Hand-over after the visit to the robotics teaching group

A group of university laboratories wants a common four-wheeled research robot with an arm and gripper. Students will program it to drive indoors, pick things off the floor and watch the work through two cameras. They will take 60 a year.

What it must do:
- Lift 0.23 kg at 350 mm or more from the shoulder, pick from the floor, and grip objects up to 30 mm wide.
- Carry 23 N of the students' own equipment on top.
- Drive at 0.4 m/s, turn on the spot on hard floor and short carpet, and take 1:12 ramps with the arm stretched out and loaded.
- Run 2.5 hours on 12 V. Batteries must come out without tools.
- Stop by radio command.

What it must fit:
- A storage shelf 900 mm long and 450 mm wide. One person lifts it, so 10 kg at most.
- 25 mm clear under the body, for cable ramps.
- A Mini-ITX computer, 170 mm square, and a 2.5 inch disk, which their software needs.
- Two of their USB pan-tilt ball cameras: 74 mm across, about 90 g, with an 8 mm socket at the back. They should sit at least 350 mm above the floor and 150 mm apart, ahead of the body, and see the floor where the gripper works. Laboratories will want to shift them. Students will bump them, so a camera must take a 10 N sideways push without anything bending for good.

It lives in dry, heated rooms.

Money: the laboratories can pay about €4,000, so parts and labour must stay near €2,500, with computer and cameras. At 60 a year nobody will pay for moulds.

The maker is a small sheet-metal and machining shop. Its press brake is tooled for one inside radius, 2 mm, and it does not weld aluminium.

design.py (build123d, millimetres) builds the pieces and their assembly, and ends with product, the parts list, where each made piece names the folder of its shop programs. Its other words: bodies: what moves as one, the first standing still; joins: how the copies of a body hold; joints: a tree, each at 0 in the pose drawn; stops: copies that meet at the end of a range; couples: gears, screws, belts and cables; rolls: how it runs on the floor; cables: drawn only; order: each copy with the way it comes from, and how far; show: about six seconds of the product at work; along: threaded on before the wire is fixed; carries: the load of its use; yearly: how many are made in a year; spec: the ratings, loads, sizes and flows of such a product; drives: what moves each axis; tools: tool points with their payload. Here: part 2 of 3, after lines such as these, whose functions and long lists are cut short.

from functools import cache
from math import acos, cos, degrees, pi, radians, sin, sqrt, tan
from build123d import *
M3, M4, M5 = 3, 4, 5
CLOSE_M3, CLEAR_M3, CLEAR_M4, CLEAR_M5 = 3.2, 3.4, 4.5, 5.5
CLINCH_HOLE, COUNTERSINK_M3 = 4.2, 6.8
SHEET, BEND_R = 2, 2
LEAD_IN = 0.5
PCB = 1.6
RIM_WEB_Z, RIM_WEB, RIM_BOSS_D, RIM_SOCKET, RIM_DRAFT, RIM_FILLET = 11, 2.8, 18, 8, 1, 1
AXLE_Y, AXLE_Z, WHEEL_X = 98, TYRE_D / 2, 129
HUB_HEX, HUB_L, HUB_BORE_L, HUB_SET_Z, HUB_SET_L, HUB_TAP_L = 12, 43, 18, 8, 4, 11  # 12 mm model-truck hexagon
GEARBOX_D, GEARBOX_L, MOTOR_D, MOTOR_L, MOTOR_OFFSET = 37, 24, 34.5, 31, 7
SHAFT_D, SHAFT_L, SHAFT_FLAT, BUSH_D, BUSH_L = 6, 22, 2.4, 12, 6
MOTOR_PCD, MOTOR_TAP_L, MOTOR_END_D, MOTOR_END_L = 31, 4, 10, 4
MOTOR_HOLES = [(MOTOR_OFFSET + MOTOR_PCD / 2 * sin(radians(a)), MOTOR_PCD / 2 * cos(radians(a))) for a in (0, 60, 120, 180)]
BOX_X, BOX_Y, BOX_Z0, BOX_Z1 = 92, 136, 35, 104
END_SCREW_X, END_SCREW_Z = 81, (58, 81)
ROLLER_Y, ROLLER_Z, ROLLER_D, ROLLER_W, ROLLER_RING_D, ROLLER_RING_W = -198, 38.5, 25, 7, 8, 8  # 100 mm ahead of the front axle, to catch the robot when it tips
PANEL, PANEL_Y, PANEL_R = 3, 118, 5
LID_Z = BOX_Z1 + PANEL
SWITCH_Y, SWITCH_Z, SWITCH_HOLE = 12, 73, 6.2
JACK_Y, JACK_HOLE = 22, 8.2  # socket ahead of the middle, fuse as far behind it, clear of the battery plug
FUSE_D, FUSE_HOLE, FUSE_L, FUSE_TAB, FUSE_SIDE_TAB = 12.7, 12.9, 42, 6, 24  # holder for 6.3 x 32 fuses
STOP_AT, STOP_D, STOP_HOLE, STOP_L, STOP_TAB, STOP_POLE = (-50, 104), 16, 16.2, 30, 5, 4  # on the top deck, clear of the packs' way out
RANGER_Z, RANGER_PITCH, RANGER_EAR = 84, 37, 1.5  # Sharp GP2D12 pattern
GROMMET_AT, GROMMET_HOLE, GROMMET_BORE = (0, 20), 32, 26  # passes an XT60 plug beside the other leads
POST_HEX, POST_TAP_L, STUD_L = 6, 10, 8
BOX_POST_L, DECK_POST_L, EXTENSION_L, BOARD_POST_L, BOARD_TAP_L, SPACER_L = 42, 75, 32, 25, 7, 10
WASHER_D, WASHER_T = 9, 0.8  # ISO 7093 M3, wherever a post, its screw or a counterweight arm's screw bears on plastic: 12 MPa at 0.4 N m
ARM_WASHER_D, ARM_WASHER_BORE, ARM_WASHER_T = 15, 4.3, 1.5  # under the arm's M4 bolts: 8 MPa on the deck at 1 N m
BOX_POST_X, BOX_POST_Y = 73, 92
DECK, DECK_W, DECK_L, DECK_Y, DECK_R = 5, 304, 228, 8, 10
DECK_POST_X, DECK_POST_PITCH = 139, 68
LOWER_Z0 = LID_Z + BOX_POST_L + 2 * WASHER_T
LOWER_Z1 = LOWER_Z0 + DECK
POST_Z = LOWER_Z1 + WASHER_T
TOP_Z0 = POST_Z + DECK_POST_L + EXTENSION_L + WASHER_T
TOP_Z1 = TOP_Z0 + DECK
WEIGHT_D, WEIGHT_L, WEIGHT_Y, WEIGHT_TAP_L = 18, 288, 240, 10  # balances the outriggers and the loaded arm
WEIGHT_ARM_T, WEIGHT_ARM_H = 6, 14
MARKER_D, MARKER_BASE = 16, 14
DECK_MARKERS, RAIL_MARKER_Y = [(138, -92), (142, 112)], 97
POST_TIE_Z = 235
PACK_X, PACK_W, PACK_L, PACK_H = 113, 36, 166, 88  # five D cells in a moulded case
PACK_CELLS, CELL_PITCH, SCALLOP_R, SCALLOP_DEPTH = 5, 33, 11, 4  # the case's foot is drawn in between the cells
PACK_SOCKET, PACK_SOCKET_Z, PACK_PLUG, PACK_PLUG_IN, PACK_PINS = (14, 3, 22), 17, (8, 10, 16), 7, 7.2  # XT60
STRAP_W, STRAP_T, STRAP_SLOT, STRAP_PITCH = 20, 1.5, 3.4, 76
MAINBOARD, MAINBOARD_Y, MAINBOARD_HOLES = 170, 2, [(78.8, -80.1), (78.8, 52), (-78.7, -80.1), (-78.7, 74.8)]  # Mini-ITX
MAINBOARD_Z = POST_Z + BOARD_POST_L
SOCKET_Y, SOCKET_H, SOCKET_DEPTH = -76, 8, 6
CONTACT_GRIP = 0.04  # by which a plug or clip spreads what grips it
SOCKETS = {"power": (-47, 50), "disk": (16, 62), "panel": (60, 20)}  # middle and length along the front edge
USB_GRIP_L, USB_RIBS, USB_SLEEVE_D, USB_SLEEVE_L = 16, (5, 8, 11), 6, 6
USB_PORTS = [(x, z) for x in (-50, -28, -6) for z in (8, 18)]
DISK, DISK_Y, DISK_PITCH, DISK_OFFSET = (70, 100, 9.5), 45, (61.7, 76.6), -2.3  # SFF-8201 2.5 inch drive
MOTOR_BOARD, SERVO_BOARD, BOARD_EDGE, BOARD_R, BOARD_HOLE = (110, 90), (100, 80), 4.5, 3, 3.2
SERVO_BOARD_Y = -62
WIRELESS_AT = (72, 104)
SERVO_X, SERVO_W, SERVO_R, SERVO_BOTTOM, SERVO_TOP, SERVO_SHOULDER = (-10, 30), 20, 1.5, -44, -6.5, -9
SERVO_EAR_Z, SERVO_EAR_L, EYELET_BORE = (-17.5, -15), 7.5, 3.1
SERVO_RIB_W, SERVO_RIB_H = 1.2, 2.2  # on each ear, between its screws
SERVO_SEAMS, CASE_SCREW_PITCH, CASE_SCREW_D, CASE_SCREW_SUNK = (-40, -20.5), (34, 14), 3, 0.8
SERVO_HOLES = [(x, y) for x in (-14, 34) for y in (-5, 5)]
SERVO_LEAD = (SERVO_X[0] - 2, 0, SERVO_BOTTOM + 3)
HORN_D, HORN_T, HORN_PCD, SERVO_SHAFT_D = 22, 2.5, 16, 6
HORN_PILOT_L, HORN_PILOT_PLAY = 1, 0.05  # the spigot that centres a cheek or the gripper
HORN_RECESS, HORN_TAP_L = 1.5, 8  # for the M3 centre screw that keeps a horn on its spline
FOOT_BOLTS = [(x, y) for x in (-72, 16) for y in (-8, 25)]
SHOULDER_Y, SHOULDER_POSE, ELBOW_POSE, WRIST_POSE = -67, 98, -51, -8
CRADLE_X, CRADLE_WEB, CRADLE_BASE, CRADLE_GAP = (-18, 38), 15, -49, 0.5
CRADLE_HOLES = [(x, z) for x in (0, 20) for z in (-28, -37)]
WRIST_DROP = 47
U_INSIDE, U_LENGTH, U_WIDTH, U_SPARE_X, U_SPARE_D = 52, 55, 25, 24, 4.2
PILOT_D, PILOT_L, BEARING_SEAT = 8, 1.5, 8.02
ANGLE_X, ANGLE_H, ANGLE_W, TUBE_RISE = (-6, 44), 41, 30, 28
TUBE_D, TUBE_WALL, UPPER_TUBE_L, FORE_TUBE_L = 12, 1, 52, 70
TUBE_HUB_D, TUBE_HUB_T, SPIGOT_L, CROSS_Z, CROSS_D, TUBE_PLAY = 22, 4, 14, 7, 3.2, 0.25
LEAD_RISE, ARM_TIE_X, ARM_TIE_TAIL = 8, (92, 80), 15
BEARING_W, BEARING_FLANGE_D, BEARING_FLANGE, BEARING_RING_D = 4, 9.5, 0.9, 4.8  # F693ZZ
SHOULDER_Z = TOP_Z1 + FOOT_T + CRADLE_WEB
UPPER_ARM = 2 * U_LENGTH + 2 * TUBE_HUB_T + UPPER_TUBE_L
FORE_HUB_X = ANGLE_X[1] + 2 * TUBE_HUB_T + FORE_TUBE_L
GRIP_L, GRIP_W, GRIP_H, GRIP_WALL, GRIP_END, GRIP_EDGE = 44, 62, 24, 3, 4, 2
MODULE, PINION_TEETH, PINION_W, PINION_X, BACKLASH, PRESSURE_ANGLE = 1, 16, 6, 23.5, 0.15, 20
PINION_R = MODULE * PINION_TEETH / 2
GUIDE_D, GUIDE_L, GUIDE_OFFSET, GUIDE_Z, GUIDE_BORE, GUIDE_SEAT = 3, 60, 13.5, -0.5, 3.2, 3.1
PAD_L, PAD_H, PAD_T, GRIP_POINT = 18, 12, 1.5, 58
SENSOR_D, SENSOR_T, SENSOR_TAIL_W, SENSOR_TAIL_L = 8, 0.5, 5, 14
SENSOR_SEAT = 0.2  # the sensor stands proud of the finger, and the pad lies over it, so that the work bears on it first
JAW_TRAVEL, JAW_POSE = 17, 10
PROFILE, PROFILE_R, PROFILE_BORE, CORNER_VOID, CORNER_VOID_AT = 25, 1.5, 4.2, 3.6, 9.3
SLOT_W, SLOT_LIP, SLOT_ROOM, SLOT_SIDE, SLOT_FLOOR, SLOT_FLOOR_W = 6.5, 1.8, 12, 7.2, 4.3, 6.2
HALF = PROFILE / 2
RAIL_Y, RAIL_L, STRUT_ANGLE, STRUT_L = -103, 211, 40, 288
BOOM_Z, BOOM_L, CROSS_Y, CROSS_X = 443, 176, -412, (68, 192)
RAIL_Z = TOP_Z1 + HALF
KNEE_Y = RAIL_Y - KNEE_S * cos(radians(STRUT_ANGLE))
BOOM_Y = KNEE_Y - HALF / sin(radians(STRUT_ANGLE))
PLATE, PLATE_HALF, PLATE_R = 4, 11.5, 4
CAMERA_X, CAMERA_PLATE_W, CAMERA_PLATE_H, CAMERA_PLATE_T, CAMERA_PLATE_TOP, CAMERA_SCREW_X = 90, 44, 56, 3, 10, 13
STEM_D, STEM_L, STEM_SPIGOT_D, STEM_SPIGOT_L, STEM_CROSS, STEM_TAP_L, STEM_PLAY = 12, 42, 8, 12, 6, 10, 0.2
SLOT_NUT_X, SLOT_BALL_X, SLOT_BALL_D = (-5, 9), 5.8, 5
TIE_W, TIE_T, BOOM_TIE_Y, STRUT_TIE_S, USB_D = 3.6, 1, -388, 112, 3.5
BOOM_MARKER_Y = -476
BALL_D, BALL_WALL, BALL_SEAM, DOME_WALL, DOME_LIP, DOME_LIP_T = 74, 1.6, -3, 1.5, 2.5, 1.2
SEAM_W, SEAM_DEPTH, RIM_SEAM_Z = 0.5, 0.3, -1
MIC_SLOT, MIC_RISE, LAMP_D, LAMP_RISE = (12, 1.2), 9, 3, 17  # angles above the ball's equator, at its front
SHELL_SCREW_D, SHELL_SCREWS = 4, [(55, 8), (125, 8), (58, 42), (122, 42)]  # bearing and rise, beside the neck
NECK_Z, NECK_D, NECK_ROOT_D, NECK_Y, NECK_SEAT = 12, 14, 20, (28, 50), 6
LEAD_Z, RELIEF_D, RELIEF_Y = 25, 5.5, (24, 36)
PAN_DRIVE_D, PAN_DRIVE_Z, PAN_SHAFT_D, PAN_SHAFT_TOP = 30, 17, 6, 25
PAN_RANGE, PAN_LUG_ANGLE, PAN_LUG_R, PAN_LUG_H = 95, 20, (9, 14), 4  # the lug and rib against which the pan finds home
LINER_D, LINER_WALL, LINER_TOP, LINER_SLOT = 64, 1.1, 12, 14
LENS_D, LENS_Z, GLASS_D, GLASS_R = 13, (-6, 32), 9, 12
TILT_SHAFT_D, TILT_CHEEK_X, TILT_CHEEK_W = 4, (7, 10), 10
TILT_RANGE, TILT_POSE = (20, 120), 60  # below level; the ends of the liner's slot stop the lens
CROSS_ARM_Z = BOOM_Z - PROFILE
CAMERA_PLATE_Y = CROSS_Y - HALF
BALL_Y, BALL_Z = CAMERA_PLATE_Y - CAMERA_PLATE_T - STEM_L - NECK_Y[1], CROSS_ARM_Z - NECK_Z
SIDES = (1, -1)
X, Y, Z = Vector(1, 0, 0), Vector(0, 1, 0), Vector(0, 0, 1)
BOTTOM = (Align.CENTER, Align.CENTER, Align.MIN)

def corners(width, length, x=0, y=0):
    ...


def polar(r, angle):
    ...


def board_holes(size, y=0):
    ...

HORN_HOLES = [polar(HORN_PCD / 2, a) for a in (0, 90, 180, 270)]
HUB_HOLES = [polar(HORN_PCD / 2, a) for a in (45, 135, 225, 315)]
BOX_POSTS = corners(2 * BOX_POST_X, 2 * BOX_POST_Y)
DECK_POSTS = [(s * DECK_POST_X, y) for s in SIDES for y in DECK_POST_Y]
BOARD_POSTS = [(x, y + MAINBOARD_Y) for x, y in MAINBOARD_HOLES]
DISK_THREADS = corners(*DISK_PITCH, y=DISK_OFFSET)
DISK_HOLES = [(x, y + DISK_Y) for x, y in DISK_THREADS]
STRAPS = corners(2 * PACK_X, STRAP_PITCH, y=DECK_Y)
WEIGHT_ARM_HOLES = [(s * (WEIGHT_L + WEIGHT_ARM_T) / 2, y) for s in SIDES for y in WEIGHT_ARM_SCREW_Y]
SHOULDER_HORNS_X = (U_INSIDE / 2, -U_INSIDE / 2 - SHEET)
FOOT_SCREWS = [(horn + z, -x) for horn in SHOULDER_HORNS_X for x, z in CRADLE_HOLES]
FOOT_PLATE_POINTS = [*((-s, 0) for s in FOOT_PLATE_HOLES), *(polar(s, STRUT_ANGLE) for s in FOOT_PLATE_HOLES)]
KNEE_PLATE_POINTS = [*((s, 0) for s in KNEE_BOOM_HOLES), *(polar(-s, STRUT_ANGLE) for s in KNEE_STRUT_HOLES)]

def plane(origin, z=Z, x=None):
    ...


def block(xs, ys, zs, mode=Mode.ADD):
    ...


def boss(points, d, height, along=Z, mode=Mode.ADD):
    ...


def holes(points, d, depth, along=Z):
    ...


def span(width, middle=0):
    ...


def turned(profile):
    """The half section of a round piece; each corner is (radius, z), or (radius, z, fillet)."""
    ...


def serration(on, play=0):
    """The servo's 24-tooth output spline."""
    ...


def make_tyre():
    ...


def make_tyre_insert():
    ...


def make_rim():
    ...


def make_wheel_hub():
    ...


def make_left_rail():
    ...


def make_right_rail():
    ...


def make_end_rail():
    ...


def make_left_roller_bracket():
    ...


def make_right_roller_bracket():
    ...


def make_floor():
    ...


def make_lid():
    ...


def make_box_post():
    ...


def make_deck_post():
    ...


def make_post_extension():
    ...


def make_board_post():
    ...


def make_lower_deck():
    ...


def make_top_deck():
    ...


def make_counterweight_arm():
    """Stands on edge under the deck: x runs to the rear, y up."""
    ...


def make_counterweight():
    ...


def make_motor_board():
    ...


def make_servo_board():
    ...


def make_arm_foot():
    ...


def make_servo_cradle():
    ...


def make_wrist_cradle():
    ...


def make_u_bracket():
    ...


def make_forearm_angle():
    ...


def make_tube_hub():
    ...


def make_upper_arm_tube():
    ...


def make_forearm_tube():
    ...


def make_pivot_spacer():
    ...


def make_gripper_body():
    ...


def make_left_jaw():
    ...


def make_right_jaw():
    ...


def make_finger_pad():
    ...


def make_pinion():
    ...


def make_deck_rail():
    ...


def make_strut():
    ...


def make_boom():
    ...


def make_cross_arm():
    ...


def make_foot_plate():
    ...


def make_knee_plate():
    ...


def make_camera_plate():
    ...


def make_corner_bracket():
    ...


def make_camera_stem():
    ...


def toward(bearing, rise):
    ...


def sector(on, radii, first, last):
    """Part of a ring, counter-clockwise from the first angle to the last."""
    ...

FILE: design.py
@cache
def make_camera_shell():
    r = BALL_D / 2
    lip = sqrt((r - DOME_WALL) ** 2 - (BALL_SEAM - DOME_LIP) ** 2)
    rib = 180 - PAN_RANGE - PAN_LUG_ANGLE / 2
    with BuildPart() as shell:
        Sphere(r)
        with BuildPart(mode=Mode.SUBTRACT):
            block(span(SEAM_W), (-r, 0), (RIM_SEAM_Z, r - 1))
            block(span(2 * BALL_D), span(2 * BALL_D), span(SEAM_W, RIM_SEAM_Z))
            Sphere(r - SEAM_DEPTH, mode=Mode.SUBTRACT)
        with Locations(plane((0, NECK_Y[0], NECK_Z), Y).location):
            Cone(NECK_ROOT_D / 2, NECK_D / 2, NECK_Y[1] - NECK_Y[0], align=BOTTOM)
        boss([(0, RELIEF_Y[0], LEAD_Z)], RELIEF_D, RELIEF_Y[1] - RELIEF_Y[0], Y)
        with BuildPart(mode=Mode.SUBTRACT):
            Sphere(r - BALL_WALL)
            boss([(0, 0, PAN_DRIVE_Z)], PAN_DRIVE_D, r, mode=Mode.SUBTRACT)
        split(bisect_by=Plane.XY.offset(BALL_SEAM))
        revolve(turned([(lip - DOME_LIP_T, BALL_SEAM - DOME_LIP), (lip, BALL_SEAM - DOME_LIP), (lip, BALL_SEAM), (r - 1, BALL_SEAM), (r - 1, 0), (lip - DOME_LIP_T, 0)]), Axis.Z)
        extrude(sector(Plane.XY.offset(PAN_DRIVE_Z), PAN_LUG_R, 90 - rib, 90 + rib), PAN_LUG_H, dir=-Z)
        holes([(0, 0, PAN_DRIVE_Z)], PAN_SHAFT_D + 0.04, PAN_SHAFT_TOP - PAN_DRIVE_Z)
        with BuildSketch(plane(toward(-90, MIC_RISE) * r, toward(-90, MIC_RISE), X)):
            SlotOverall(*MIC_SLOT)
        extrude(amount=-1, mode=Mode.SUBTRACT)
        holes([toward(-90, LAMP_RISE) * r], LAMP_D, 0.5, -toward(-90, LAMP_RISE))
        for out in (toward(*angles) for angles in SHELL_SCREWS):
            holes([out * r], SHELL_SCREW_D, 1, -out)
            boss([out * (r - 1)], SHELL_SCREW_D - 0.8, 0.6, out)
        holes([(0, NECK_Y[1], NECK_Z)], STEM_SPIGOT_D + 0.1, STEM_SPIGOT_L + LEAD_IN, -Y)  # the socket for its stand, with a cross screw
        holes([(0, NECK_Y[1] - STEM_CROSS, NECK_Z)], CLEAR_M3, NECK_D, -Z)
        holes([(0, NECK_Y[1] - STEM_CROSS, NECK_Z - NECK_SEAT)], 2 * M3 + 0.2, NECK_SEAT, -Z)
    return shell.part


@cache
def make_camera_dome():
    with BuildPart() as dome:
        Sphere(BALL_D / 2)
        Sphere(BALL_D / 2 - DOME_WALL, mode=Mode.SUBTRACT)
        split(bisect_by=Plane.XY.offset(BALL_SEAM), keep=Keep.BOTTOM)
    return dome.part


@cache
def make_camera_liner():
    """The part that pans."""
    r, ceiling = LINER_D / 2, LINER_TOP - LINER_WALL
    with BuildPart() as liner:
        with BuildSketch(Plane.XZ):
            with BuildLine():
                for radius, top in ((r, LINER_TOP), (r - LINER_WALL, ceiling)):
                    CenterArc((0, 0), radius, -90, 90)
                    Polyline((radius, 0), (radius, top), (0, top))
                Line((0, -r), (0, LINER_WALL - r))
                Line((0, LINER_TOP), (0, ceiling))
            make_face()
        revolve(axis=Axis.Z)
        extrude(sector(Plane.YZ, (r / 2, r + 1), *(180 + tilt for tilt in TILT_RANGE)), LINER_SLOT / 2, both=True, mode=Mode.SUBTRACT)
        for tilt in TILT_RANGE:
            holes([(0, 0, 0)], LINER_SLOT, r + 1, toward(-90, -tilt))
        for side in SIDES:
            block([side * x for x in TILT_CHEEK_X], span(TILT_CHEEK_W), (-TILT_CHEEK_W / 2, ceiling))
        holes([(-TILT_CHEEK_X[1], 0, 0)], TILT_SHAFT_D + 0.04, 2 * TILT_CHEEK_X[1], X)
        boss([(0, 0, LINER_TOP)], PAN_SHAFT_D, PAN_SHAFT_TOP - LINER_TOP)
        extrude(sector(Plane.XY.offset(LINER_TOP), PAN_LUG_R, *span(PAN_LUG_ANGLE, -90)), PAN_LUG_H, dir=Z)
    return liner.part


@cache
def make_camera_module():
    """The part that tilts."""
    with BuildPart() as module:
        boss([(0, 0, LENS_Z[0])], LENS_D, LENS_Z[1] - LENS_Z[0])
        boss([(-TILT_CHEEK_X[1], 0, 0)], TILT_SHAFT_D, 2 * TILT_CHEEK_X[1], X)
        with BuildPart(mode=Mode.SUBTRACT):
            boss([(0, 0, LENS_Z[1])], GLASS_D, 2, -Z)
            with Locations((0, 0, LENS_Z[1] - LEAD_IN - GLASS_R)):
                Sphere(GLASS_R, mode=Mode.SUBTRACT)
    return module.part


@cache
def make_gearmotor():
    end = GEARBOX_L + MOTOR_L
    with BuildPart() as motor:
        boss([(MOTOR_OFFSET, 0, 0)], GEARBOX_D, GEARBOX_L, -Z)
        boss([(MOTOR_OFFSET, 0, 0)], MOTOR_D, end, -Z)
        boss([(MOTOR_OFFSET, 0, -end)], MOTOR_END_D, MOTOR_END_L, -Z)
        boss([(0, 0, 0)], BUSH_D, BUSH_L)
        for side in SIDES:
            block(span(0.6, MOTOR_OFFSET + side * 15), span(2.8), (-end - 5, -end))
        holes([(0, 0, -10)], SHAFT_D + 0.04, BUSH_L + 10)
        holes([(x, y, 0) for x, y in MOTOR_HOLES], M3, MOTOR_TAP_L, -Z)
    return motor.part


@cache
def make_gearmotor_shaft():
    with BuildPart() as shaft:
        boss([(0, 0, -10)], SHAFT_D - 0.02, SHAFT_L + 10)
        block((SHAFT_FLAT, SHAFT_D), span(SHAFT_D), (BUSH_L + 2, SHAFT_L), Mode.SUBTRACT)
    return shaft.part


@cache
def make_encoder():
    with BuildPart() as encoder:
        boss([(0, 0, 0)], 23, 11)
        block(span(9), (0, 17), (4, 10))
        holes([(0, 0, 0)], MOTOR_END_D - CONTACT_GRIP, MOTOR_END_L)
    return encoder.part


@cache
def make_servo():
    with BuildPart() as case:
        block(SERVO_X, span(SERVO_W), (SERVO_BOTTOM, SERVO_SHOULDER))
        fillet(case.edges().filter_by(Axis.Z), SERVO_R)
        with BuildSketch(Plane.XY.offset(SERVO_SHOULDER)):
            SlotCenterPoint((7, 0), (0, 0), SERVO_W - 2)
        extrude(amount=SERVO_TOP - SERVO_SHOULDER, taper=20)
        with BuildSketch(Plane.XY.offset(SERVO_EAR_Z[0])):
            with Locations((sum(SERVO_X) / 2, 0)):
                RectangleRounded(SERVO_X[1] - SERVO_X[0] + 2 * SERVO_EAR_L, SERVO_W - 2, 2)
            with Locations(*SERVO_HOLES):
                Circle(EYELET_BORE / 2, mode=Mode.SUBTRACT)
        extrude(amount=SERVO_EAR_Z[1] - SERVO_EAR_Z[0])
        with BuildSketch(Plane.XZ):
            ear, rib = SERVO_EAR_Z[1], SERVO_EAR_Z[1] + SERVO_RIB_H
            Polygon((SERVO_X[0] - SERVO_EAR_L + 1, ear), (SERVO_X[1] + SERVO_EAR_L - 1, ear), (SERVO_X[1], rib), (SERVO_X[0], rib), align=None)
        extrude(amount=SERVO_RIB_W / 2, both=True)
        with BuildSketch(*(Plane.XY.offset(z) for z in SERVO_SEAMS)):
            with Locations((sum(SERVO_X) / 2, 0)):
                Rectangle(SERVO_X[1] - SERVO_X[0], SERVO_W)
                RectangleRounded(SERVO_X[1] - SERVO_X[0] - 2 * SEAM_DEPTH, SERVO_W - 2 * SEAM_DEPTH, SERVO_R - SEAM_DEPTH, mode=Mode.SUBTRACT)
        extrude(amount=SEAM_W, mode=Mode.SUBTRACT)
        block((SERVO_LEAD[0], SERVO_X[0]), span(6), span(4, SERVO_LEAD[2]))
        screws = corners(*CASE_SCREW_PITCH, sum(SERVO_X) / 2)
        holes([(x, y, SERVO_BOTTOM) for x, y in screws], CASE_SCREW_D + 0.6, CASE_SCREW_SUNK)
        boss([(x, y, SERVO_BOTTOM + CASE_SCREW_SUNK) for x, y in screws], CASE_SCREW_D, CASE_SCREW_SUNK - 0.1, -Z)
        holes([(0, 0, SERVO_TOP)], SERVO_SHAFT_D + 0.04, 6, -Z)
    return case.part


@cache
def make_servo_horn():
    """The disc horn on its output shaft; the spline between them stays undrawn."""
    with BuildPart() as horn:
        boss([(0, 0, SERVO_TOP - 6)], SERVO_SHAFT_D, 7)
        boss([(0, 0, 0)], 9, PINION_W, -Z)
        boss([(0, 0, 0)], HORN_D, HORN_T, -Z)
        boss([(0, 0, 0)], PILOT_D - HORN_PILOT_PLAY, HORN_PILOT_L)
        chamfer(horn.edges().group_by(Axis.Z)[-1], 0.3)
        holes([(x, y, 0) for x, y in HORN_HOLES], M3, HORN_T, -Z)
        holes([(0, 0, -HORN_RECESS)], SERVO_SHAFT_D, HORN_RECESS + HORN_PILOT_L)
        holes([(0, 0, -HORN_RECESS)], M3, HORN_TAP_L, -Z)
    return horn.part


@cache
def make_servo_spline():
    with BuildPart() as shaft:
        boss([(0, 0, SERVO_TOP - 6)], SERVO_SHAFT_D, 6.2)
        boss([(0, 0, -PINION_W)], 8, 0.4, -Z)
        extrude(serration(Plane.XY.offset(-PINION_W)), PINION_W - 0.3)
        holes([(0, 0, 0)], M3, PINION_W, -Z)
    return shaft.part


@cache
def make_bearing_outer():
    with BuildPart() as ring:
        boss([(0, 0, 0)], PILOT_D, BEARING_W)
        boss([(0, 0, 0)], BEARING_FLANGE_D, BEARING_FLANGE)
        holes([(0, 0, 0)], BEARING_RING_D + 0.05, BEARING_W)
        for z in (0, BEARING_W - 0.3):
            holes([(0, 0, z)], PILOT_D - 1.2, 0.3)
    return ring.part


@cache
def make_ring(outside, bore, height):
    with BuildPart() as ring:
        boss([(0, 0, 0)], outside, height)
        holes([(0, 0, 0)], bore, height)
    return ring.part


@cache
def make_grip_sensor():
    with BuildPart() as sensor:
        boss([(0, 0, 0)], SENSOR_D, SENSOR_T)
        block(span(SENSOR_TAIL_W), (-SENSOR_TAIL_L, 0), (0, SENSOR_T))
        block(span(SENSOR_TAIL_W), (-SENSOR_TAIL_L, 4 - SENSOR_TAIL_L), (0, 2))
    return sensor.part


@cache
def make_dowel(d, length):
    with BuildPart() as pin:
        boss([(0, 0, 0)], d, length)
        chamfer(pin.edges().filter_by(GeomType.CIRCLE), d / 10)
    return pin.part


@cache
def make_ranger():
    with BuildPart() as ranger:
        block(span(29.5), span(13), (0, 6.5))
        block(span(29), span(8.4), (0, 13.5))
        block(span(10), (6.5, 8), (1, 7))
        block(span(6), (4, 8), span(3, 4), Mode.SUBTRACT)
        with BuildSketch():
            SlotCenterToCenter(RANGER_PITCH, 7.5)
            with GridLocations(RANGER_PITCH, 0, 2, 1):
                Circle(BOARD_HOLE / 2, mode=Mode.SUBTRACT)
        extrude(amount=RANGER_EAR)
        holes([(s * 10, 0, 13.5) for s in SIDES], 6, 1, -Z)
    return ranger.part


@cache
def make_ranger_plug():
    with BuildPart() as plug:
        block(span(9), (8, 14), (1, 7))
        chamfer(plug.edges().group_by(Axis.Y)[-1], LEAD_IN)
        block(span(6), (4, 8), span(3 + CONTACT_GRIP, 4))
    return plug.part


@cache
def make_switch():
    with BuildPart() as switch:
        block(span(10), span(0.8), (-18, -13))
        block(span(13), span(8), (-13, -SHEET))
        boss([(0, 0, -3)], 6, 9)
        with Locations((0, 0, 6)):
            Cone(1.8, 2.4, 9, align=BOTTOM)
    return switch.part


@cache
def make_stop_button():
    with BuildPart() as button:
        boss([(0, 0, 0)], 22, 2)
        boss([(0, 0, 0)], 14, 12)
        boss([(0, 0, 12)], 30, 10)
        chamfer(button.edges().group_by(Axis.Z)[-1], 2)
        boss([(0, 0, 0)], STOP_D, STOP_L, -Z)
        for side in SIDES:
            block(span(0.8, side * STOP_POLE), span(2.8), (-STOP_L - STOP_TAB, -STOP_L))
    return button.part


@cache
def make_roller():
    """Its inner ring, a little wider than the tyre, is clamped to the bracket."""
    with BuildPart() as roller:
        boss([(0, 0, 0)], ROLLER_RING_D, ROLLER_RING_W)
        boss([(0, 0, (ROLLER_RING_W - ROLLER_W) / 2)], ROLLER_D, ROLLER_W)
        holes([(0, 0, 0)], M5 + 0.1, ROLLER_RING_W)
    return roller.part


@cache
def make_jack():
    with BuildPart() as jack:
        boss([(0, 0, 0)], 10, 2)
        boss([(0, 0, 0)], 8, 8, -Z)
        boss([(0, 0, 0)], 6.5, 13, -Z)
        holes([(0, 0, 2)], 5.6, 9, -Z)
    return jack.part


@cache
def make_fuse_holder():
    with BuildPart() as holder:
        boss([(0, 0, 0)], 16, 3)
        boss([(0, 0, 0)], 12, 8)
        boss([(0, 0, 0)], FUSE_D, 10, -Z)
        boss([(0, 0, 0)], 11, FUSE_L, -Z)
        block(span(0.8), span(4.8), (-FUSE_L - FUSE_TAB, -FUSE_L))
        block((0, FUSE_D / 2 - 0.2), span(2.8), span(FUSE_TAB, -FUSE_SIDE_TAB))
    return holder.part


@cache
def make_grommet():
    bore, neck, lip = GROMMET_BORE / 2, GROMMET_HOLE / 2, GROMMET_HOLE / 2 + 1
    with BuildPart() as grommet:
        revolve(turned([(bore, -2), (lip, -2), (lip, 0), (neck, 0), (neck, PANEL), (lip, PANEL), (lip, PANEL + 2), (bore, PANEL + 2)]), Axis.Z)
    return grommet.part


@cache
def make_battery():
    with BuildPart() as pack:
        block(span(PACK_W), span(PACK_L), (0, PACK_H))
        fillet(pack.edges().filter_by(Axis.Z), 5)
        with GridLocations(PACK_W + 2 * (SCALLOP_R - SCALLOP_DEPTH), CELL_PITCH, 2, PACK_CELLS - 1):
            Sphere(SCALLOP_R, rotation=(0, 0, 90), mode=Mode.SUBTRACT)
        mouth = -PACK_L / 2 - PACK_SOCKET[1]
        block(span(PACK_SOCKET[0]), (mouth, -PACK_L / 2), span(PACK_SOCKET[2], PACK_SOCKET_Z))
        block(span(PACK_PLUG[0] - 2), (mouth, mouth + PACK_PLUG_IN), span(PACK_PLUG[2] - 2, PACK_SOCKET_Z), Mode.SUBTRACT)
    return pack.part


@cache
def make_battery_plug():
    w, length, h = PACK_PLUG
    with BuildPart() as plug:
        block(span(w), (-length, 0), span(h))
        chamfer(plug.edges().filter_by(Axis.Y).group_by(Axis.Z)[0], 1)
        block(span(w - 2 + CONTACT_GRIP), (0, PACK_PLUG_IN), span(h - 2))
        holes([(0, -length, s * PACK_PINS / 2) for s in SIDES], 3.5, length + PACK_PLUG_IN, Y)
    return plug.part


@cache
def make_strap():
    with BuildPart() as strap:
        with BuildSketch(Plane.XZ):
            with Locations((0, (PACK_H - DECK) / 2)):
                RectangleRounded(PACK_W + 2 * STRAP_T, PACK_H + DECK + 2 * STRAP_T, STRAP_T)
                Rectangle(PACK_W, PACK_H + DECK, mode=Mode.SUBTRACT)
        extrude(amount=STRAP_W / 2, both=True)
    return strap.part


@cache
def make_mainboard():
    edge = MAINBOARD / 2
    with BuildPart() as board:
        block(span(MAINBOARD), span(MAINBOARD), (0, PCB))
        holes([(x, y, 0) for x, y in MAINBOARD_HOLES], 4, PCB)
        for x, length in SOCKETS.values():
            block(span(length, x), span(10, SOCKET_Y), (PCB, PCB + SOCKET_H))
            block(span(length - 3, x), span(6, SOCKET_Y), (PCB + SOCKET_H - SOCKET_DEPTH, PCB + SOCKET_H), Mode.SUBTRACT)
        block(span(140), span(7, -56), (PCB, PCB + SOCKET_H))
        block(span(133), span(1.3, -56), (PCB + SOCKET_H - SOCKET_DEPTH, PCB + SOCKET_H), Mode.SUBTRACT)
        block((-70, -61), (-35, 50), (PCB, PCB + 15))
        block((-62, 68), (edge - 22, edge), (PCB, PCB + 26))
        for x, z in USB_PORTS:
            block(span(12, x), (edge - 9, edge), span(4.5, z), Mode.SUBTRACT)
        boss([(66, y, PCB) for y in (-30, -15, 0, 15, 30)], 8, 12)
        block(span(70), span(56), (PCB, PCB + 3))
    return board.part


@cache
def make_cooler():
    with BuildPart() as cooler:
        block(span(80), span(56), (0, 18))
        for k in range(-6, 7):
            block(span(4, 6 * k), span(56), (3, 18), Mode.SUBTRACT)
        block(span(40), span(40), (18, 28))
        holes([(0, 0, 18)], 37, 10)
        boss([(0, 0, 18)], 20, 9)
    return cooler.part


@cache
def make_plug(length, height):
    with BuildPart() as plug:
        block(span(length - 3), span(6 + CONTACT_GRIP), (-SOCKET_DEPTH, 0))
        block(span(length), span(10), (0, height))
        chamfer(plug.edges().group_by(Axis.Z)[-1], 1)
    return plug.part


@cache
def make_memory():
    with BuildPart() as module:
        block(span(133), span(1.3 + CONTACT_GRIP), (-SOCKET_DEPTH, 24))
        for k in range(8):
            block(span(11, 15.5 * (k - 3.5)), span(3.7), (6, 19))
    return module.part


@cache
def make_usb_plug():
    with BuildPart() as plug:
        block(span(12), span(4.5 + CONTACT_GRIP), (-9, 0))
        block(span(16), span(8), (0, USB_GRIP_L))
        for z in USB_RIBS:
            for side in SIDES:
                block(span(16), span(1, side * 4), span(1.5, z), Mode.SUBTRACT)
        boss([(0, 0, USB_GRIP_L)], USB_SLEEVE_D, USB_SLEEVE_L)
    return plug.part


@cache
def make_disk():
    with BuildPart() as disk:
        block(span(DISK[0]), span(DISK[1]), (0, DISK[2]))
        holes([(x, y, 0) for x, y in DISK_THREADS], M3, 4)
    return disk.part


@cache
def make_wireless_stick():
    with BuildPart() as stick:
        block(span(76), span(26), (0, 10))
        fillet(stick.edges().filter_by(Axis.Z), 8)
        fillet(stick.edges().group_by(Axis.Z)[-1], 3)
    return stick.part


@cache
def make_marker():
    with BuildPart() as marker:
        boss([(0, 0, 0)], MARKER_BASE, 1.5)
        with Locations((0, 0, MARKER_D / 2 + 0.5)):
            Sphere(MARKER_D / 2)
    return marker.part


@cache
def make_tie():
    """Round a profile and the lead on its -x face."""
    lead = HALF + USB_D + 0.2
    with BuildPart() as tie:
        with BuildSketch() as loop:
            Polygon((HALF, -HALF), (HALF, HALF), (-HALF, HALF), (-lead, USB_D / 2), (-lead, -USB_D / 2), (-HALF, -HALF), align=None)
            inside = loop.sketch
            offset(amount=TIE_T)
            add(inside, mode=Mode.SUBTRACT)
        extrude(amount=TIE_W / 2, both=True)
        block((HALF - 5, HALF), (HALF + 0.5, HALF + 5), span(TIE_W + 1.5))
        block((HALF - 3, HALF - 2), (HALF + 5, HALF + 12), span(TIE_W))
    return tie.part


@cache
def make_arm_tie(tail):
    """Round an arm tube and the leads on its +y side."""
    with BuildPart() as tie:
        with BuildSketch() as loop:
            with Locations((0, LEAD_RISE / 2)):
                SlotCenterToCenter(LEAD_RISE, TUBE_D, rotation=90)
            inside = loop.sketch
            offset(amount=TIE_T)
            add(inside, mode=Mode.SUBTRACT)
        extrude(amount=TIE_W / 2, both=True)
        block(span(5), (-TUBE_D / 2 - 5, -TUBE_D / 2 - 0.5), span(TIE_W + 1.5))
        block(span(TIE_T), (-TUBE_D / 2 - 5 - tail, -TUBE_D / 2 - 5), span(TIE_W))
    return tie.part


@cache
def make_post_tie():
    r = POST_HEX / sqrt(3)
    with BuildPart() as tie:
        add(make_ring(2 * (r + TIE_T), 2 * r, TIE_W))
        block((r + 0.5, r + 5), span(5), span(TIE_W + 1.5, TIE_W / 2))
        block((r + 5, r + 12), span(TIE_T), (0, TIE_W))
    return tie.part


@cache
def make_slot_nut():
    """Its sprung ball bears on the slot's floor, so that it stays where it is put."""
    with BuildPart() as nut:
        with BuildSketch(Plane.YZ.offset(SLOT_NUT_X[0])):
            Polygon((-3.6, -4), (3.6, -4), (5.5, -2.2), (5.5, 0), (-5.5, 0), (-5.5, -2.2), align=None)
        extrude(amount=SLOT_NUT_X[1] - SLOT_NUT_X[0])
        with Locations((SLOT_BALL_X, 0, SLOT_FLOOR + SLOT_LIP - HALF + SLOT_BALL_D / 2)):
            Sphere(SLOT_BALL_D / 2)
        holes([(0, 0, 0)], M5, 4, -Z)
    return nut.part


@cache
def make_hex(d, across, height):
    with BuildPart() as nut:
        with BuildSketch():
            RegularPolygon(across / 2, 6, major_radius=False)
            Circle(d / 2, mode=Mode.SUBTRACT)
        extrude(amount=height)
    return nut.part


@cache
def make_lock_nut():
    with BuildPart() as nut:
        add(make_hex(M3, 5.5, 2.4))
        revolve(turned([(M3 / 2, 2.4), (2.6, 2.4), (2.6, 3.6), (2.2, 4), (M3 / 2, 4)]), Axis.Z)
    return nut.part


@cache
def make_clinch_nut():
    with BuildPart() as nut:
        revolve(turned([(M3 / 2, -0.9), (CLINCH_HOLE / 2, -0.9), (CLINCH_HOLE / 2, 0), (3.15, 0), (3.15, 1.5), (M3 / 2, 1.5)]), Axis.Z)
    return nut.part


HEADS = {"button": {3: (5.7, 1.65, 2), 4: (7.6, 2.2, 2.5), 5: (9.5, 2.75, 3)}, "cap": {3: (5.5, 3, 2.5)},
         "flat": {3: (6.72, 1.86, 2)}, "set": {3: (3, 0, 1.5)}, "tapping": {2.9: (5.5, 2.4, 1.8)}}


@cache
def make_screw(kind, d, length):
    across, high, key = HEADS[kind][d]
    r, tip = d / 2, 0.12 * d
    head = {"button": [(r, 0), (across / 2, 0), (across / 2, 0.15 * high), (0.42 * across, 0.6 * high), (0.25 * across, high), (0, high)],
            "tapping": [(r, 0), (across / 2, 0), (across / 2, 0.55 * high), (0.33 * across, high), (0, high)],
            "cap": [(r, 0), (across / 2, 0), (across / 2, high), (0, high)], "flat": [(r, -high), (across / 2, 0), (0, 0)], "set": [(r, 0), (0, 0)]}[kind]
    with BuildPart() as screw:
        revolve(turned([(0, -length), (r - tip, -length), (r, tip - length), *head]), Axis.Z)
        with BuildSketch(Plane.XY.offset(head[-1][1])):
            RegularPolygon(key / 2, 6, major_radius=False)
        extrude(amount=-d / 3, mode=Mode.SUBTRACT)
    return screw.part


# Where the copies stand
def at(origin, z=Z, x=None):
    return plane(origin, z, x).location


def flat(points, z, up=Z):
    return [at((x, y, z), up, X) for x, y in points]


def on(frames, places):
    return [frame * place for frame in frames for place in places]


FLIP = Rot(180, 0, 0)
ENDS = [Rot(0, 0, 180), Location()]  # front, rear
RAILS = [Location(), Rot(0, 0, 180)]  # left, right
MOTORS = [at((s * (BOX_X - SHEET), e * AXLE_Y, AXLE_Z), s * X, Z) for s in SIDES for e in (-1, 1)]
WHEELS = [at((s * WHEEL_X, e * AXLE_Y, AXLE_Z), s * X, Z) for s in SIDES for e in (-1, 1)]
TYRES = [at(wheel.position, X, Z) for wheel in WHEELS]
WHEEL_HUBS = on(WHEELS, [Pos(0, 0, RIM_WEB_Z - HUB_L) * Rot(0, 0, -90)])
SET_SCREWS = on(WHEEL_HUBS, [at((0, SHAFT_FLAT + HUB_SET_L, HUB_SET_Z), Y)])
WHEEL_WASHERS = on(WHEELS, [Pos(0, 0, RIM_WEB_Z + RIM_WEB)])
WHEEL_SCREWS = on(WHEEL_WASHERS, [Pos(0, 0, 0.8)])
MOTOR_SCREWS = on(MOTORS, flat(MOTOR_HOLES, SHEET))
# The encoders sit on the front motors, sockets to the rear: that axle bears 70 to 80% of the weight, and rolls true in a turn while the rear one skids
ENCODERS = [motor * at((MOTOR_OFFSET, 0, -GEARBOX_L - MOTOR_L), -Z, s * X) for motor, s in zip(MOTORS[::2], SIDES)]
RAIL_NUTS = on(RAILS, [*(at((BOX_POST_X, s * BOX_POST_Y, z), way) for z, way in ((BOX_Z0 + SHEET, Z), (BOX_Z1 - SHEET, -Z)) for s in SIDES),
                       *(at((END_SCREW_X, s * (BOX_Y - 2 * SHEET), z), -s * Y) for s in SIDES for z in END_SCREW_Z)])
RANGER_NUTS = on(ENDS, [at((s * RANGER_PITCH / 2, BOX_Y - SHEET, RANGER_Z), -Y) for s in SIDES])
RANGERS = on(ENDS, [at((0, BOX_Y, RANGER_Z), Y, -X)])
RANGER_SCREWS = on(RANGERS, flat([(s * RANGER_PITCH / 2, 0) for s in SIDES], RANGER_EAR))
END_SCREWS = on(ENDS[1:], [at((s * END_SCREW_X, BOX_Y, z), Y) for s in SIDES for z in END_SCREW_Z])
ROLLER_BRACKET_SCREWS = on(ENDS[:1], [at((s * END_SCREW_X, BOX_Y + SHEET, z), Y) for s in SIDES for z in END_SCREW_Z])
ROLLERS = [at((s * (BOX_X - SHEET), ROLLER_Y, ROLLER_Z), -s * X) for s in SIDES]
ROLLER_SCREWS = on(ROLLERS, [Pos(0, 0, ROLLER_RING_W)])
ROLLER_NUTS = on(ROLLERS, [Pos(0, 0, -SHEET) * FLIP])
SWITCHES = [at((BOX_X, s * SWITCH_Y, SWITCH_Z), X, Z) for s in (-1, 1)]
FUSE, JACK = (at((-BOX_X, s * JACK_Y, SWITCH_Z), -X, Z) for s in SIDES)
STOP = Pos(*STOP_AT, TOP_Z1)
FLOOR_SCREWS = flat(BOX_POSTS, BOX_Z0 - PANEL, -Z)
MOTOR_BOARD_AT = Pos(0, 0, BOX_Z0 + SPACER_L)
SERVO_BOARD_AT = Pos(0, SERVO_BOARD_Y, LOWER_Z0 - SPACER_L) * FLIP
SPACERS = flat(board_holes(MOTOR_BOARD), BOX_Z0) + flat(board_holes(SERVO_BOARD, SERVO_BOARD_Y), LOWER_Z0, -Z)
BOARD_SCREWS = on(SPACERS, [Pos(0, 0, SPACER_L + PCB)]) + flat(BOARD_POSTS, MAINBOARD_Z + PCB)
SPACER_SCREWS = flat(board_holes(MOTOR_BOARD), BOX_Z0 - PANEL, -Z)
DECK_SCREWS = flat(board_holes(SERVO_BOARD, SERVO_BOARD_Y), LOWER_Z1)
WEIGHT_ARM_WASHERS = flat(WEIGHT_ARM_HOLES, LOWER_Z1)
WEIGHT_ARM_SCREWS = on(WEIGHT_ARM_WASHERS, [Pos(0, 0, WASHER_T)])
DISK_SCREWS = flat(DISK_HOLES, LOWER_Z0, -Z)
HEAD_WASHERS = flat(BOARD_POSTS + DECK_POSTS, LOWER_Z0, -Z) + flat(BOX_POSTS, LOWER_Z1)
POST_WASHERS = flat(BOARD_POSTS + DECK_POSTS, LOWER_Z1) + flat(BOX_POSTS, LID_Z) + flat(BOX_POSTS, LOWER_Z0 - WASHER_T) + flat(DECK_POSTS, TOP_Z0 - WASHER_T)
POST_SCREWS = on(HEAD_WASHERS, [Pos(0, 0, WASHER_T)])
WEIGHT_Z = LOWER_Z0 - WEIGHT_ARM_H / 2
WEIGHT_ARMS = [at((x, 0, WEIGHT_Z), X, Y) for x in (WEIGHT_L / 2, -WEIGHT_L / 2 - WEIGHT_ARM_T)]
WEIGHT_SCREWS = [at((s * (WEIGHT_L / 2 + WEIGHT_ARM_T), WEIGHT_Y, WEIGHT_Z), s * X) for s in SIDES]
PACKS = [Pos(s * PACK_X, DECK_Y, LOWER_Z1) for s in SIDES]
PACK_PLUGS = on(PACKS, [Pos(0, -PACK_L / 2 - PACK_SOCKET[1], PACK_SOCKET_Z)])
MAINBOARD_AT = Pos(0, MAINBOARD_Y, MAINBOARD_Z)
PLUGS = {name: MAINBOARD_AT * Pos(x, SOCKET_Y, PCB + SOCKET_H) for name, (x, _) in SOCKETS.items()}
USB_PLUGS = on([MAINBOARD_AT], [at((x, MAINBOARD / 2, z), Y, X) for x, z in USB_PORTS[:5]])

FOOT_AT = Pos(0, SHOULDER_Y, TOP_Z1)
UPPER = at((0, SHOULDER_Y, SHOULDER_Z), -X, -Y) * Rot(0, 0, SHOULDER_POSE)
ELBOW = UPPER * Pos(UPPER_ARM, 0, 0)
FORE = ELBOW * Rot(0, 0, ELBOW_POSE)
WRIST = FORE * at((FORE_HUB_X - CRADLE_BASE, TUBE_RISE - WRIST_DROP, 0), X, Y)
GRIPPER = WRIST * Rot(0, 0, WRIST_POSE) * at((0, 0, 0), X, Z)
GRIP_SERVO = GRIPPER * at((PINION_X, 0, -PINION_W / 2), -Z, Y)
PINION_POSE = degrees(JAW_POSE / PINION_R)
SPLINE = GRIP_SERVO * Rot(0, 0, PINION_POSE)
SERVOS = [*(at((x, SHOULDER_Y, SHOULDER_Z), X, -Y) for x in SHOULDER_HORNS_X), FORE * Pos(0, 0, U_INSIDE / 2)]
HORNS = [*on(SERVOS[:2], [Rot(0, 0, -SHOULDER_POSE)]), ELBOW * Pos(0, 0, U_INSIDE / 2)]
WRIST_HORN = WRIST * Rot(0, 0, WRIST_POSE + 45)
TUBE_HUBS = [UPPER * at((U_LENGTH, 0, 0), X, Y), ELBOW * at((-U_LENGTH, 0, 0), -X, Y), FORE * at((ANGLE_X[1], TUBE_RISE, 0), X, Y), FORE * at((FORE_HUB_X, TUBE_RISE, 0), -X, Y)]
ARM_TIES = [UPPER * at((ARM_TIE_X[0], 0, 0), X, Y), FORE * at((ARM_TIE_X[1], TUBE_RISE, 0), X, Y)]
HUB_SCREWS = on(TUBE_HUBS, flat(HUB_HOLES, -SHEET, -Z))

CROSS_BOLTS, CROSS_NUTS = (on(TUBE_HUBS, [at((s * TUBE_D / 2, 0, TUBE_HUB_T + CROSS_Z), s * X, Y)]) for s in SIDES)
HORN_SCREWS = on(HORNS, flat(HORN_HOLES, SHEET))
CENTRE_SCREWS = on([*HORNS, WRIST_HORN], [Pos(0, 0, -HORN_RECESS)])
WRIST_SCREWS = on([WRIST_HORN], flat(HORN_HOLES, GRIP_WALL))
SERVO_SCREWS = on([*SERVOS, WRIST], flat(SERVO_HOLES, SERVO_EAR_Z[1]))
SERVO_NUTS = on([*SERVOS, WRIST], flat(SERVO_HOLES, SERVO_EAR_Z[0] - SHEET, -Z))
CRADLE_NUTS = on(SERVOS, [at((x, CRADLE_WEB - SHEET, z), -Y) for x, z in CRADLE_HOLES]) + on(SERVOS[2:], [Pos(0, 0, CRADLE_BASE + SHEET)])
GRIP_SERVO_SCREWS = on([GRIP_SERVO], flat(SERVO_HOLES, SERVO_EAR_Z[0], -Z))
ANGLE_SCREWS = on(SERVOS[2:], [at((x, CRADLE_WEB + SHEET, z), Y) for x, z in CRADLE_HOLES])
CRADLE_SCREWS = on([FOOT_AT], flat(FOOT_SCREWS, 0, -Z))
ARM_WASHERS = on([FOOT_AT], flat(FOOT_BOLTS, -DECK, -Z))
ARM_BOLTS = on(ARM_WASHERS, [Pos(0, 0, ARM_WASHER_T)])
BEARING = ELBOW * at((0, 0, BEARING_FLANGE - U_INSIDE / 2), -Z, X)
PIVOT_SCREW = BEARING * Pos(0, 0, BEARING_W)
JAWS = [GRIPPER * Pos(0, s * JAW_POSE, 0) for s in SIDES]
PADS = [place * at((GRIP_POINT, 0, 0), s * Y, X) for place, s in zip(JAWS, SIDES)]
GUIDES = on([GRIPPER], [at((PINION_X + s * GUIDE_OFFSET, -GUIDE_L / 2, GUIDE_Z), Y) for s in (-1, 1)])

STRUT_WAY = Vector(0, *polar(1, 180 - STRUT_ANGLE))
DECK_RAILS = [at((s * DECK_POST_X, RAIL_Y, RAIL_Z), Y, -X) for s in SIDES]
STRUTS = [at((s * DECK_POST_X, RAIL_Y, RAIL_Z), STRUT_WAY, X) for s in SIDES]
BOOMS = [at((s * DECK_POST_X, BOOM_Y, BOOM_Z), -Y, X) for s in SIDES]
CROSS_ARMS = [at((s * CROSS_X[0], CROSS_Y, CROSS_ARM_Z), s * X, Z) for s in SIDES]
RAIL_SCREWS = flat(DECK_POSTS, RAIL_Z + SLOT_FLOOR)
PLATE_X = DECK_POST_X + HALF + PLATE / 2
FOOT_PLATES = [at((s * PLATE_X, RAIL_Y, RAIL_Z), -X, -Y) for s in SIDES]
KNEE_PLATES = [at((s * PLATE_X, KNEE_Y, BOOM_Z), -X, -Y) for s in SIDES]
CAMERA_PLATES = [at((s * CAMERA_X, CAMERA_PLATE_Y, CROSS_ARM_Z), -Y, X) for s in SIDES]
CORNER_BRACKETS = [at((s * DECK_POST_X + k * HALF, CROSS_Y, BOOM_Z - HALF), Z, k * X) for s in SIDES for k in SIDES]
STEMS = on(CAMERA_PLATES, [at((0, 0, CAMERA_PLATE_T), Z, Y)])
STEM_SCREWS = on(CAMERA_PLATES, [Pos(0, 0, -HALF - SLOT_FLOOR) * FLIP])


def slot_fixings(s, k):
    """For one outrigger, each screw's place on its profile's face, with x along the slot, and the thickness that it clamps."""
    def side(plate, point, along):
        return at((plate * Pos(*point, s * PLATE / 2)).position, s * X, along), PLATE

    return [*(side(FOOT_PLATES[k], p, way) for p, way in zip(FOOT_PLATE_POINTS, (Y, Y, STRUT_WAY, STRUT_WAY))),
            *(side(KNEE_PLATES[k], p, way) for p, way in zip(KNEE_PLATE_POINTS, (-Y, -Y, STRUT_WAY, STRUT_WAY))),
            *((at((s * DECK_POST_X + j * HALF, CROSS_Y, BOOM_Z), j * X, -Y), SHEET) for j in SIDES),
            *((at((s * DECK_POST_X + j * PROFILE, CROSS_Y, BOOM_Z - HALF), Z, s * X), SHEET) for j in SIDES),
            *((at((s * CAMERA_X + j * CAMERA_SCREW_X, CAMERA_PLATE_Y, CROSS_ARM_Z), -Y, s * X), CAMERA_PLATE_T) for j in SIDES)]


FIXINGS = [fixing for k, s in enumerate(SIDES) for fixing in slot_fixings(s, k)]
SLOT_NUTS = [face * Pos(0, 0, -SLOT_LIP) for face, _ in FIXINGS]
PLATE_SCREWS = [face * Pos(0, 0, t) for face, t in FIXINGS if t > SHEET]
BRACKET_SCREWS = [face * Pos(0, 0, t) for face, t in FIXINGS if t == SHEET]
TIES = [place for s in SIDES for place in (at((s * DECK_POST_X, BOOM_TIE_Y, BOOM_Z), -s * Y, s * X), at(Vector(s * DECK_POST_X, RAIL_Y, RAIL_Z) + STRUT_WAY * STRUT_TIE_S, s * STRUT_WAY, s * X))]
MARKERS = flat(DECK_MARKERS, LOWER_Z1) + flat([(s * DECK_POST_X, BOOM_MARKER_Y) for s in SIDES], BOOM_Z + HALF) + flat([(DECK_POST_X, RAIL_MARKER_Y)], RAIL_Z + HALF)

BALLS = [Pos(s * CAMERA_X, BALL_Y, BALL_Z) for s in SIDES]
LENSES = on(BALLS, [Rot(90 + TILT_POSE, 0, 0)])
NECK_SCREWS = on(BALLS, [at((0, NECK_Y[1] - STEM_CROSS, NECK_Z - NECK_SEAT), -Z)])

if __name__ == "__main__":
    assembly = Compound(children=[
        RAILS[0] * make_left_rail(),  # Left rail-1
        RAILS[1] * make_right_rail(),  # Right rail-1
        *[p * make_end_rail() for p in ENDS],  # End rail
        *[p * make_clinch_nut() for p in RAIL_NUTS + RANGER_NUTS],  # Clinch nut
        *[p * make_screw("button", M3, 6) for p in END_SCREWS],  # End rail screw
        Location() * make_left_roller_bracket(),  # Left roller bracket-1
        Location() * make_right_roller_bracket(),  # Right roller bracket-1
        *[p * make_screw("button", M3, 8) for p in ROLLER_BRACKET_SCREWS],  # Roller bracket screw
        *[p * make_roller() for p in ROLLERS],  # Roller
        *[p * make_screw("button", M5, 16) for p in ROLLER_SCREWS],  # Roller screw
        *[p * make_hex(M5, 8, 5) for p in ROLLER_NUTS],  # Roller nut
        Pos(0, 0, BOX_Z0 - PANEL) * make_floor(),  # Floor-1
        *[p * make_screw("button", M3, 8) for p in FLOOR_SCREWS],  # Floor screw
        Pos(0, 0, BOX_Z1) * make_lid(),  # Lid-1
        Pos(*GROMMET_AT, BOX_Z1) * make_grommet(),  # Grommet-1
        *[p * make_gearmotor() for p in MOTORS],  # Gearmotor
        *[p * make_gearmotor_shaft() for p in MOTORS],  # Gearmotor shaft
        *[p * make_screw("button", M3, 5) for p in MOTOR_SCREWS],  # Motor screw
        *[p * make_encoder() for p in ENCODERS],  # Encoder
        *[p * make_wheel_hub() for p in WHEEL_HUBS],  # Wheel hub
        *[p * make_screw("set", M3, HUB_SET_L) for p in SET_SCREWS],  # Hub set screw
        *[p * make_rim() for p in WHEELS],  # Rim
        *[p * make_tyre_insert() for p in TYRES],  # Tyre insert
        *[p * make_tyre() for p in TYRES],  # Tyre
        *[p * make_ring(9, 4.3, 0.8) for p in WHEEL_WASHERS],  # Wheel washer
        *[p * make_screw("button", M4, 12) for p in WHEEL_SCREWS],  # Wheel screw
        *[p * make_ranger() for p in RANGERS],  # Infrared ranger
        *[p * make_ranger_plug() for p in RANGERS],  # Ranger plug
        *[p * make_screw("button", M3, 6) for p in RANGER_SCREWS],  # Ranger screw
        *[p * make_switch() for p in SWITCHES],  # Switch
        *[p * make_hex(6, 9, 2) for p in SWITCHES],  # Switch nut
        JACK * make_jack(),  # Charge socket-1
        JACK * Pos(0, 0, -SHEET) * FLIP * make_hex(8, 13, 4),  # Socket nut-1
        FUSE * make_fuse_holder(),  # Fuse holder-1
        FUSE * Pos(0, 0, -SHEET) * FLIP * make_hex(FUSE_D, 16, 3),  # Fuse holder nut-1
        MOTOR_BOARD_AT * make_motor_board(),  # Motor board-1
        SERVO_BOARD_AT * make_servo_board(),  # Servo board-1
        *[p * make_hex(M3, 5.5, SPACER_L) for p in SPACERS],  # Spacer
        *[p * make_screw("button", M3, 6) for p in BOARD_SCREWS],  # Board screw
        *[p * make_screw("button", M3, 8) for p in SPACER_SCREWS],  # Spacer screw
        *[p * make_box_post() for p in flat(BOX_POSTS, LID_Z + WASHER_T)],  # Box post
        Pos(0, 0, LOWER_Z0) * make_lower_deck(),  # Lower deck-1
        *[p * make_screw("button", M3, 10) for p in DECK_SCREWS],  # Deck screw
        *[p * make_screw("button", M3, 12) for p in POST_SCREWS],  # Post screw
        *[p * make_ring(WASHER_D, CLOSE_M3, WASHER_T) for p in HEAD_WASHERS + POST_WASHERS],  # Post washer
        *[p * make_deck_post() for p in flat(DECK_POSTS, POST_Z)],  # Deck post
        *[p * make_post_extension() for p in flat(DECK_POSTS, POST_Z + DECK_POST_L)],  # Post extension
        Pos(*DECK_POSTS[2], POST_TIE_Z) * make_post_tie(),  # Post tie-1
        *[p * make_board_post() for p in flat(BOARD_POSTS, POST_Z)],  # Board post
        Pos(0, 0, TOP_Z0) * make_top_deck(),  # Top deck-1
        *[p * make_counterweight_arm() for p in WEIGHT_ARMS],  # Counterweight arm
        *[p * make_ring(WASHER_D, CLOSE_M3, WASHER_T) for p in WEIGHT_ARM_WASHERS],  # Counterweight arm washer
        *[p * make_screw("button", M3, 12) for p in WEIGHT_ARM_SCREWS],  # Counterweight arm screw
        at((-WEIGHT_L / 2, WEIGHT_Y, WEIGHT_Z), X, Y) * make_counterweight(),  # Counterweight-1
        *[p * make_screw("button", M5, 12) for p in WEIGHT_SCREWS],  # Counterweight screw
        *[p * make_battery() for p in PACKS],  # Battery
        *[p * make_battery_plug() for p in PACK_PLUGS],  # Battery plug
        *[p * make_strap() for p in flat(STRAPS, LOWER_Z1)],  # Battery strap
        Pos(0, DISK_Y, LOWER_Z1) * make_disk(),  # Disk-1
        *[p * make_screw("button", M3, 8) for p in DISK_SCREWS],  # Disk screw
        MAINBOARD_AT * make_mainboard(),  # Mainboard-1
        MAINBOARD_AT * Pos(0, 0, PCB + 3) * make_cooler(),  # Cooler-1
        MAINBOARD_AT * Pos(0, -56, PCB + SOCKET_H) * make_memory(),  # Memory module-1
        PLUGS["power"] * make_plug(SOCKETS["power"][1], 12),  # Computer converter-1
        PLUGS["disk"] * make_plug(SOCKETS["disk"][1], 14),  # Disk plug-1
        PLUGS["panel"] * make_plug(SOCKETS["panel"][1], 12),  # Header plug-1
        *[p * make_usb_plug() for p in USB_PLUGS],  # USB plug
        Pos(*WIRELESS_AT, TOP_Z1) * make_wireless_stick(),  # Wireless stick-1
        STOP * make_stop_button(),  # Stop button-1
        STOP * Pos(0, 0, -DECK) * FLIP * make_hex(STOP_D, 19, 3),  # Stop button nut-1
        *[p * make_marker() for p in MARKERS],  # Marker
        FOOT_AT * make_arm_foot(),  # Arm foot-1
        *[p * make_ring(ARM_WASHER_D, ARM_WASHER_BORE, ARM_WASHER_T) for p in ARM_WASHERS],  # Arm washer
        *[p * make_screw("button", M4, 12) for p in ARM_BOLTS],  # Arm bolt
        *[p * make_servo_cradle() for p in SERVOS],  # Servo cradle
        *[p * make_clinch_nut() for p in CRADLE_NUTS],  # Cradle nut
        *[p * make_screw("flat", M3, 10) for p in CRADLE_SCREWS],  # Cradle screw
        *[p * make_servo() for p in SERVOS],  # Arm servo
        *[p * make_servo_horn() for p in HORNS],  # Arm servo horn
        *[p * make_screw("button", M3, 10) for p in SERVO_SCREWS],  # Servo screw
        *[p * make_lock_nut() for p in SERVO_NUTS],  # Servo nut
        *[p * make_screw("button", M3, 5) for p in HORN_SCREWS],  # Horn screw
        *[p * make_u_bracket() for p in (UPPER, ELBOW * Rot(0, 0, 180))],  # U bracket
        *[p * make_tube_hub() for p in TUBE_HUBS],  # Tube hub
        *[p * make_screw("button", M3, 6) for p in HUB_SCREWS],  # Hub screw
        TUBE_HUBS[0] * Pos(0, 0, TUBE_HUB_T) * make_upper_arm_tube(),  # Upper arm tube-1
        TUBE_HUBS[2] * Pos(0, 0, TUBE_HUB_T) * make_forearm_tube(),  # Forearm tube-1
        *[p * make_screw("button", M3, 16) for p in CROSS_BOLTS],  # Cross bolt
        *[p * make_lock_nut() for p in CROSS_NUTS],  # Cross nut
        ARM_TIES[0] * make_arm_tie(ARM_TIE_TAIL),  # Upper arm tie-1
        ARM_TIES[1] * make_arm_tie(TIE_T),  # Forearm tie-1
        BEARING * make_bearing_outer(),  # Bearing outer ring-1
        BEARING * make_ring(BEARING_RING_D, M3, BEARING_W),  # Bearing inner ring-1
        BEARING * FLIP * make_pivot_spacer(),  # Pivot spacer-1
        PIVOT_SCREW * make_screw("button", M3, 10),  # Pivot screw-1
        FORE * make_forearm_angle(),  # Forearm angle-1
        *[p * make_screw("button", M3, 6) for p in ANGLE_SCREWS],  # Angle screw
        WRIST * make_wrist_cradle(),  # Wrist cradle-1
        WRIST * make_servo(),  # Wrist servo-1
        WRIST_HORN * make_servo_horn(),  # Wrist servo horn-1
        *[p * make_screw("button", M3, 6) for p in CENTRE_SCREWS],  # Centre screw
        *[p * make_screw("button", M3, 6) for p in WRIST_SCREWS],  # Wrist screw
        GRIPPER * make_gripper_body(),  # Gripper body-1
        GRIP_SERVO * make_servo(),  # Gripper servo-1
        SPLINE * make_servo_spline(),  # Gripper servo spline-1
        *[p * make_screw("tapping", 2.9, 9.5) for p in GRIP_SERVO_SCREWS],  # Gripper servo screw
        SPLINE * Pos(0, 0, -PINION_W) * make_pinion(),  # Pinion-1
        SPLINE * make_ring(7, 3.2, 0.5),  # Pinion washer-1
        SPLINE * Pos(0, 0, 0.5) * make_screw("button", M3, 5),  # Pinion screw-1
        *[p * make_dowel(GUIDE_D, GUIDE_L) for p in GUIDES],  # Guide rod
        JAWS[0] * make_left_jaw(),  # Left jaw-1
        JAWS[1] * make_right_jaw(),  # Right jaw-1
        *[p * make_finger_pad() for p in PADS],  # Finger pad
        PADS[1] * Pos(0, 0, PAD_T + SENSOR_SEAT - SENSOR_T) * make_grip_sensor(),  # Grip sensor-1
        *[p * make_deck_rail() for p in DECK_RAILS],  # Deck rail
        *[p * make_screw("cap", M3, 30) for p in RAIL_SCREWS],  # Rail screw
        *[p * make_strut() for p in STRUTS],  # Strut
        *[p * make_boom() for p in BOOMS],  # Boom
        *[p * make_cross_arm() for p in CROSS_ARMS],  # Cross arm
        *[p * make_foot_plate() for p in FOOT_PLATES],  # Foot plate
        *[p * make_knee_plate() for p in KNEE_PLATES],  # Knee plate
        *[p * make_corner_bracket() for p in CORNER_BRACKETS],  # Corner bracket
        *[p * make_camera_plate() for p in CAMERA_PLATES],  # Camera plate
        *[p * make_slot_nut() for p in SLOT_NUTS],  # Slot nut
        *[p * make_screw("button", M5, 10) for p in PLATE_SCREWS],  # Plate screw
        *[p * make_screw("button", M5, 8) for p in BRACKET_SCREWS],  # Bracket screw
        *[p * make_tie() for p in TIES],  # Cable tie
        *[p * make_camera_stem() for p in STEMS],  # Camera stem
        *[p * make_screw("cap", M3, 25) for p in STEM_SCREWS],  # Stem screw
        *[p * make_screw("button", M3, 8) for p in NECK_SCREWS],  # Neck screw
        *[p * make_camera_shell() for p in BALLS],  # Camera shell
        *[p * make_camera_dome() for p in BALLS],  # Camera dome
        *[p * make_camera_liner() for p in BALLS],  # Camera liner
        *[p * make_camera_module() for p in LENSES],  # Camera module
    ])


def run(name, first, last=None):
    return [f"{name}-{k}" for k in range(first, (last or first) + 1)]
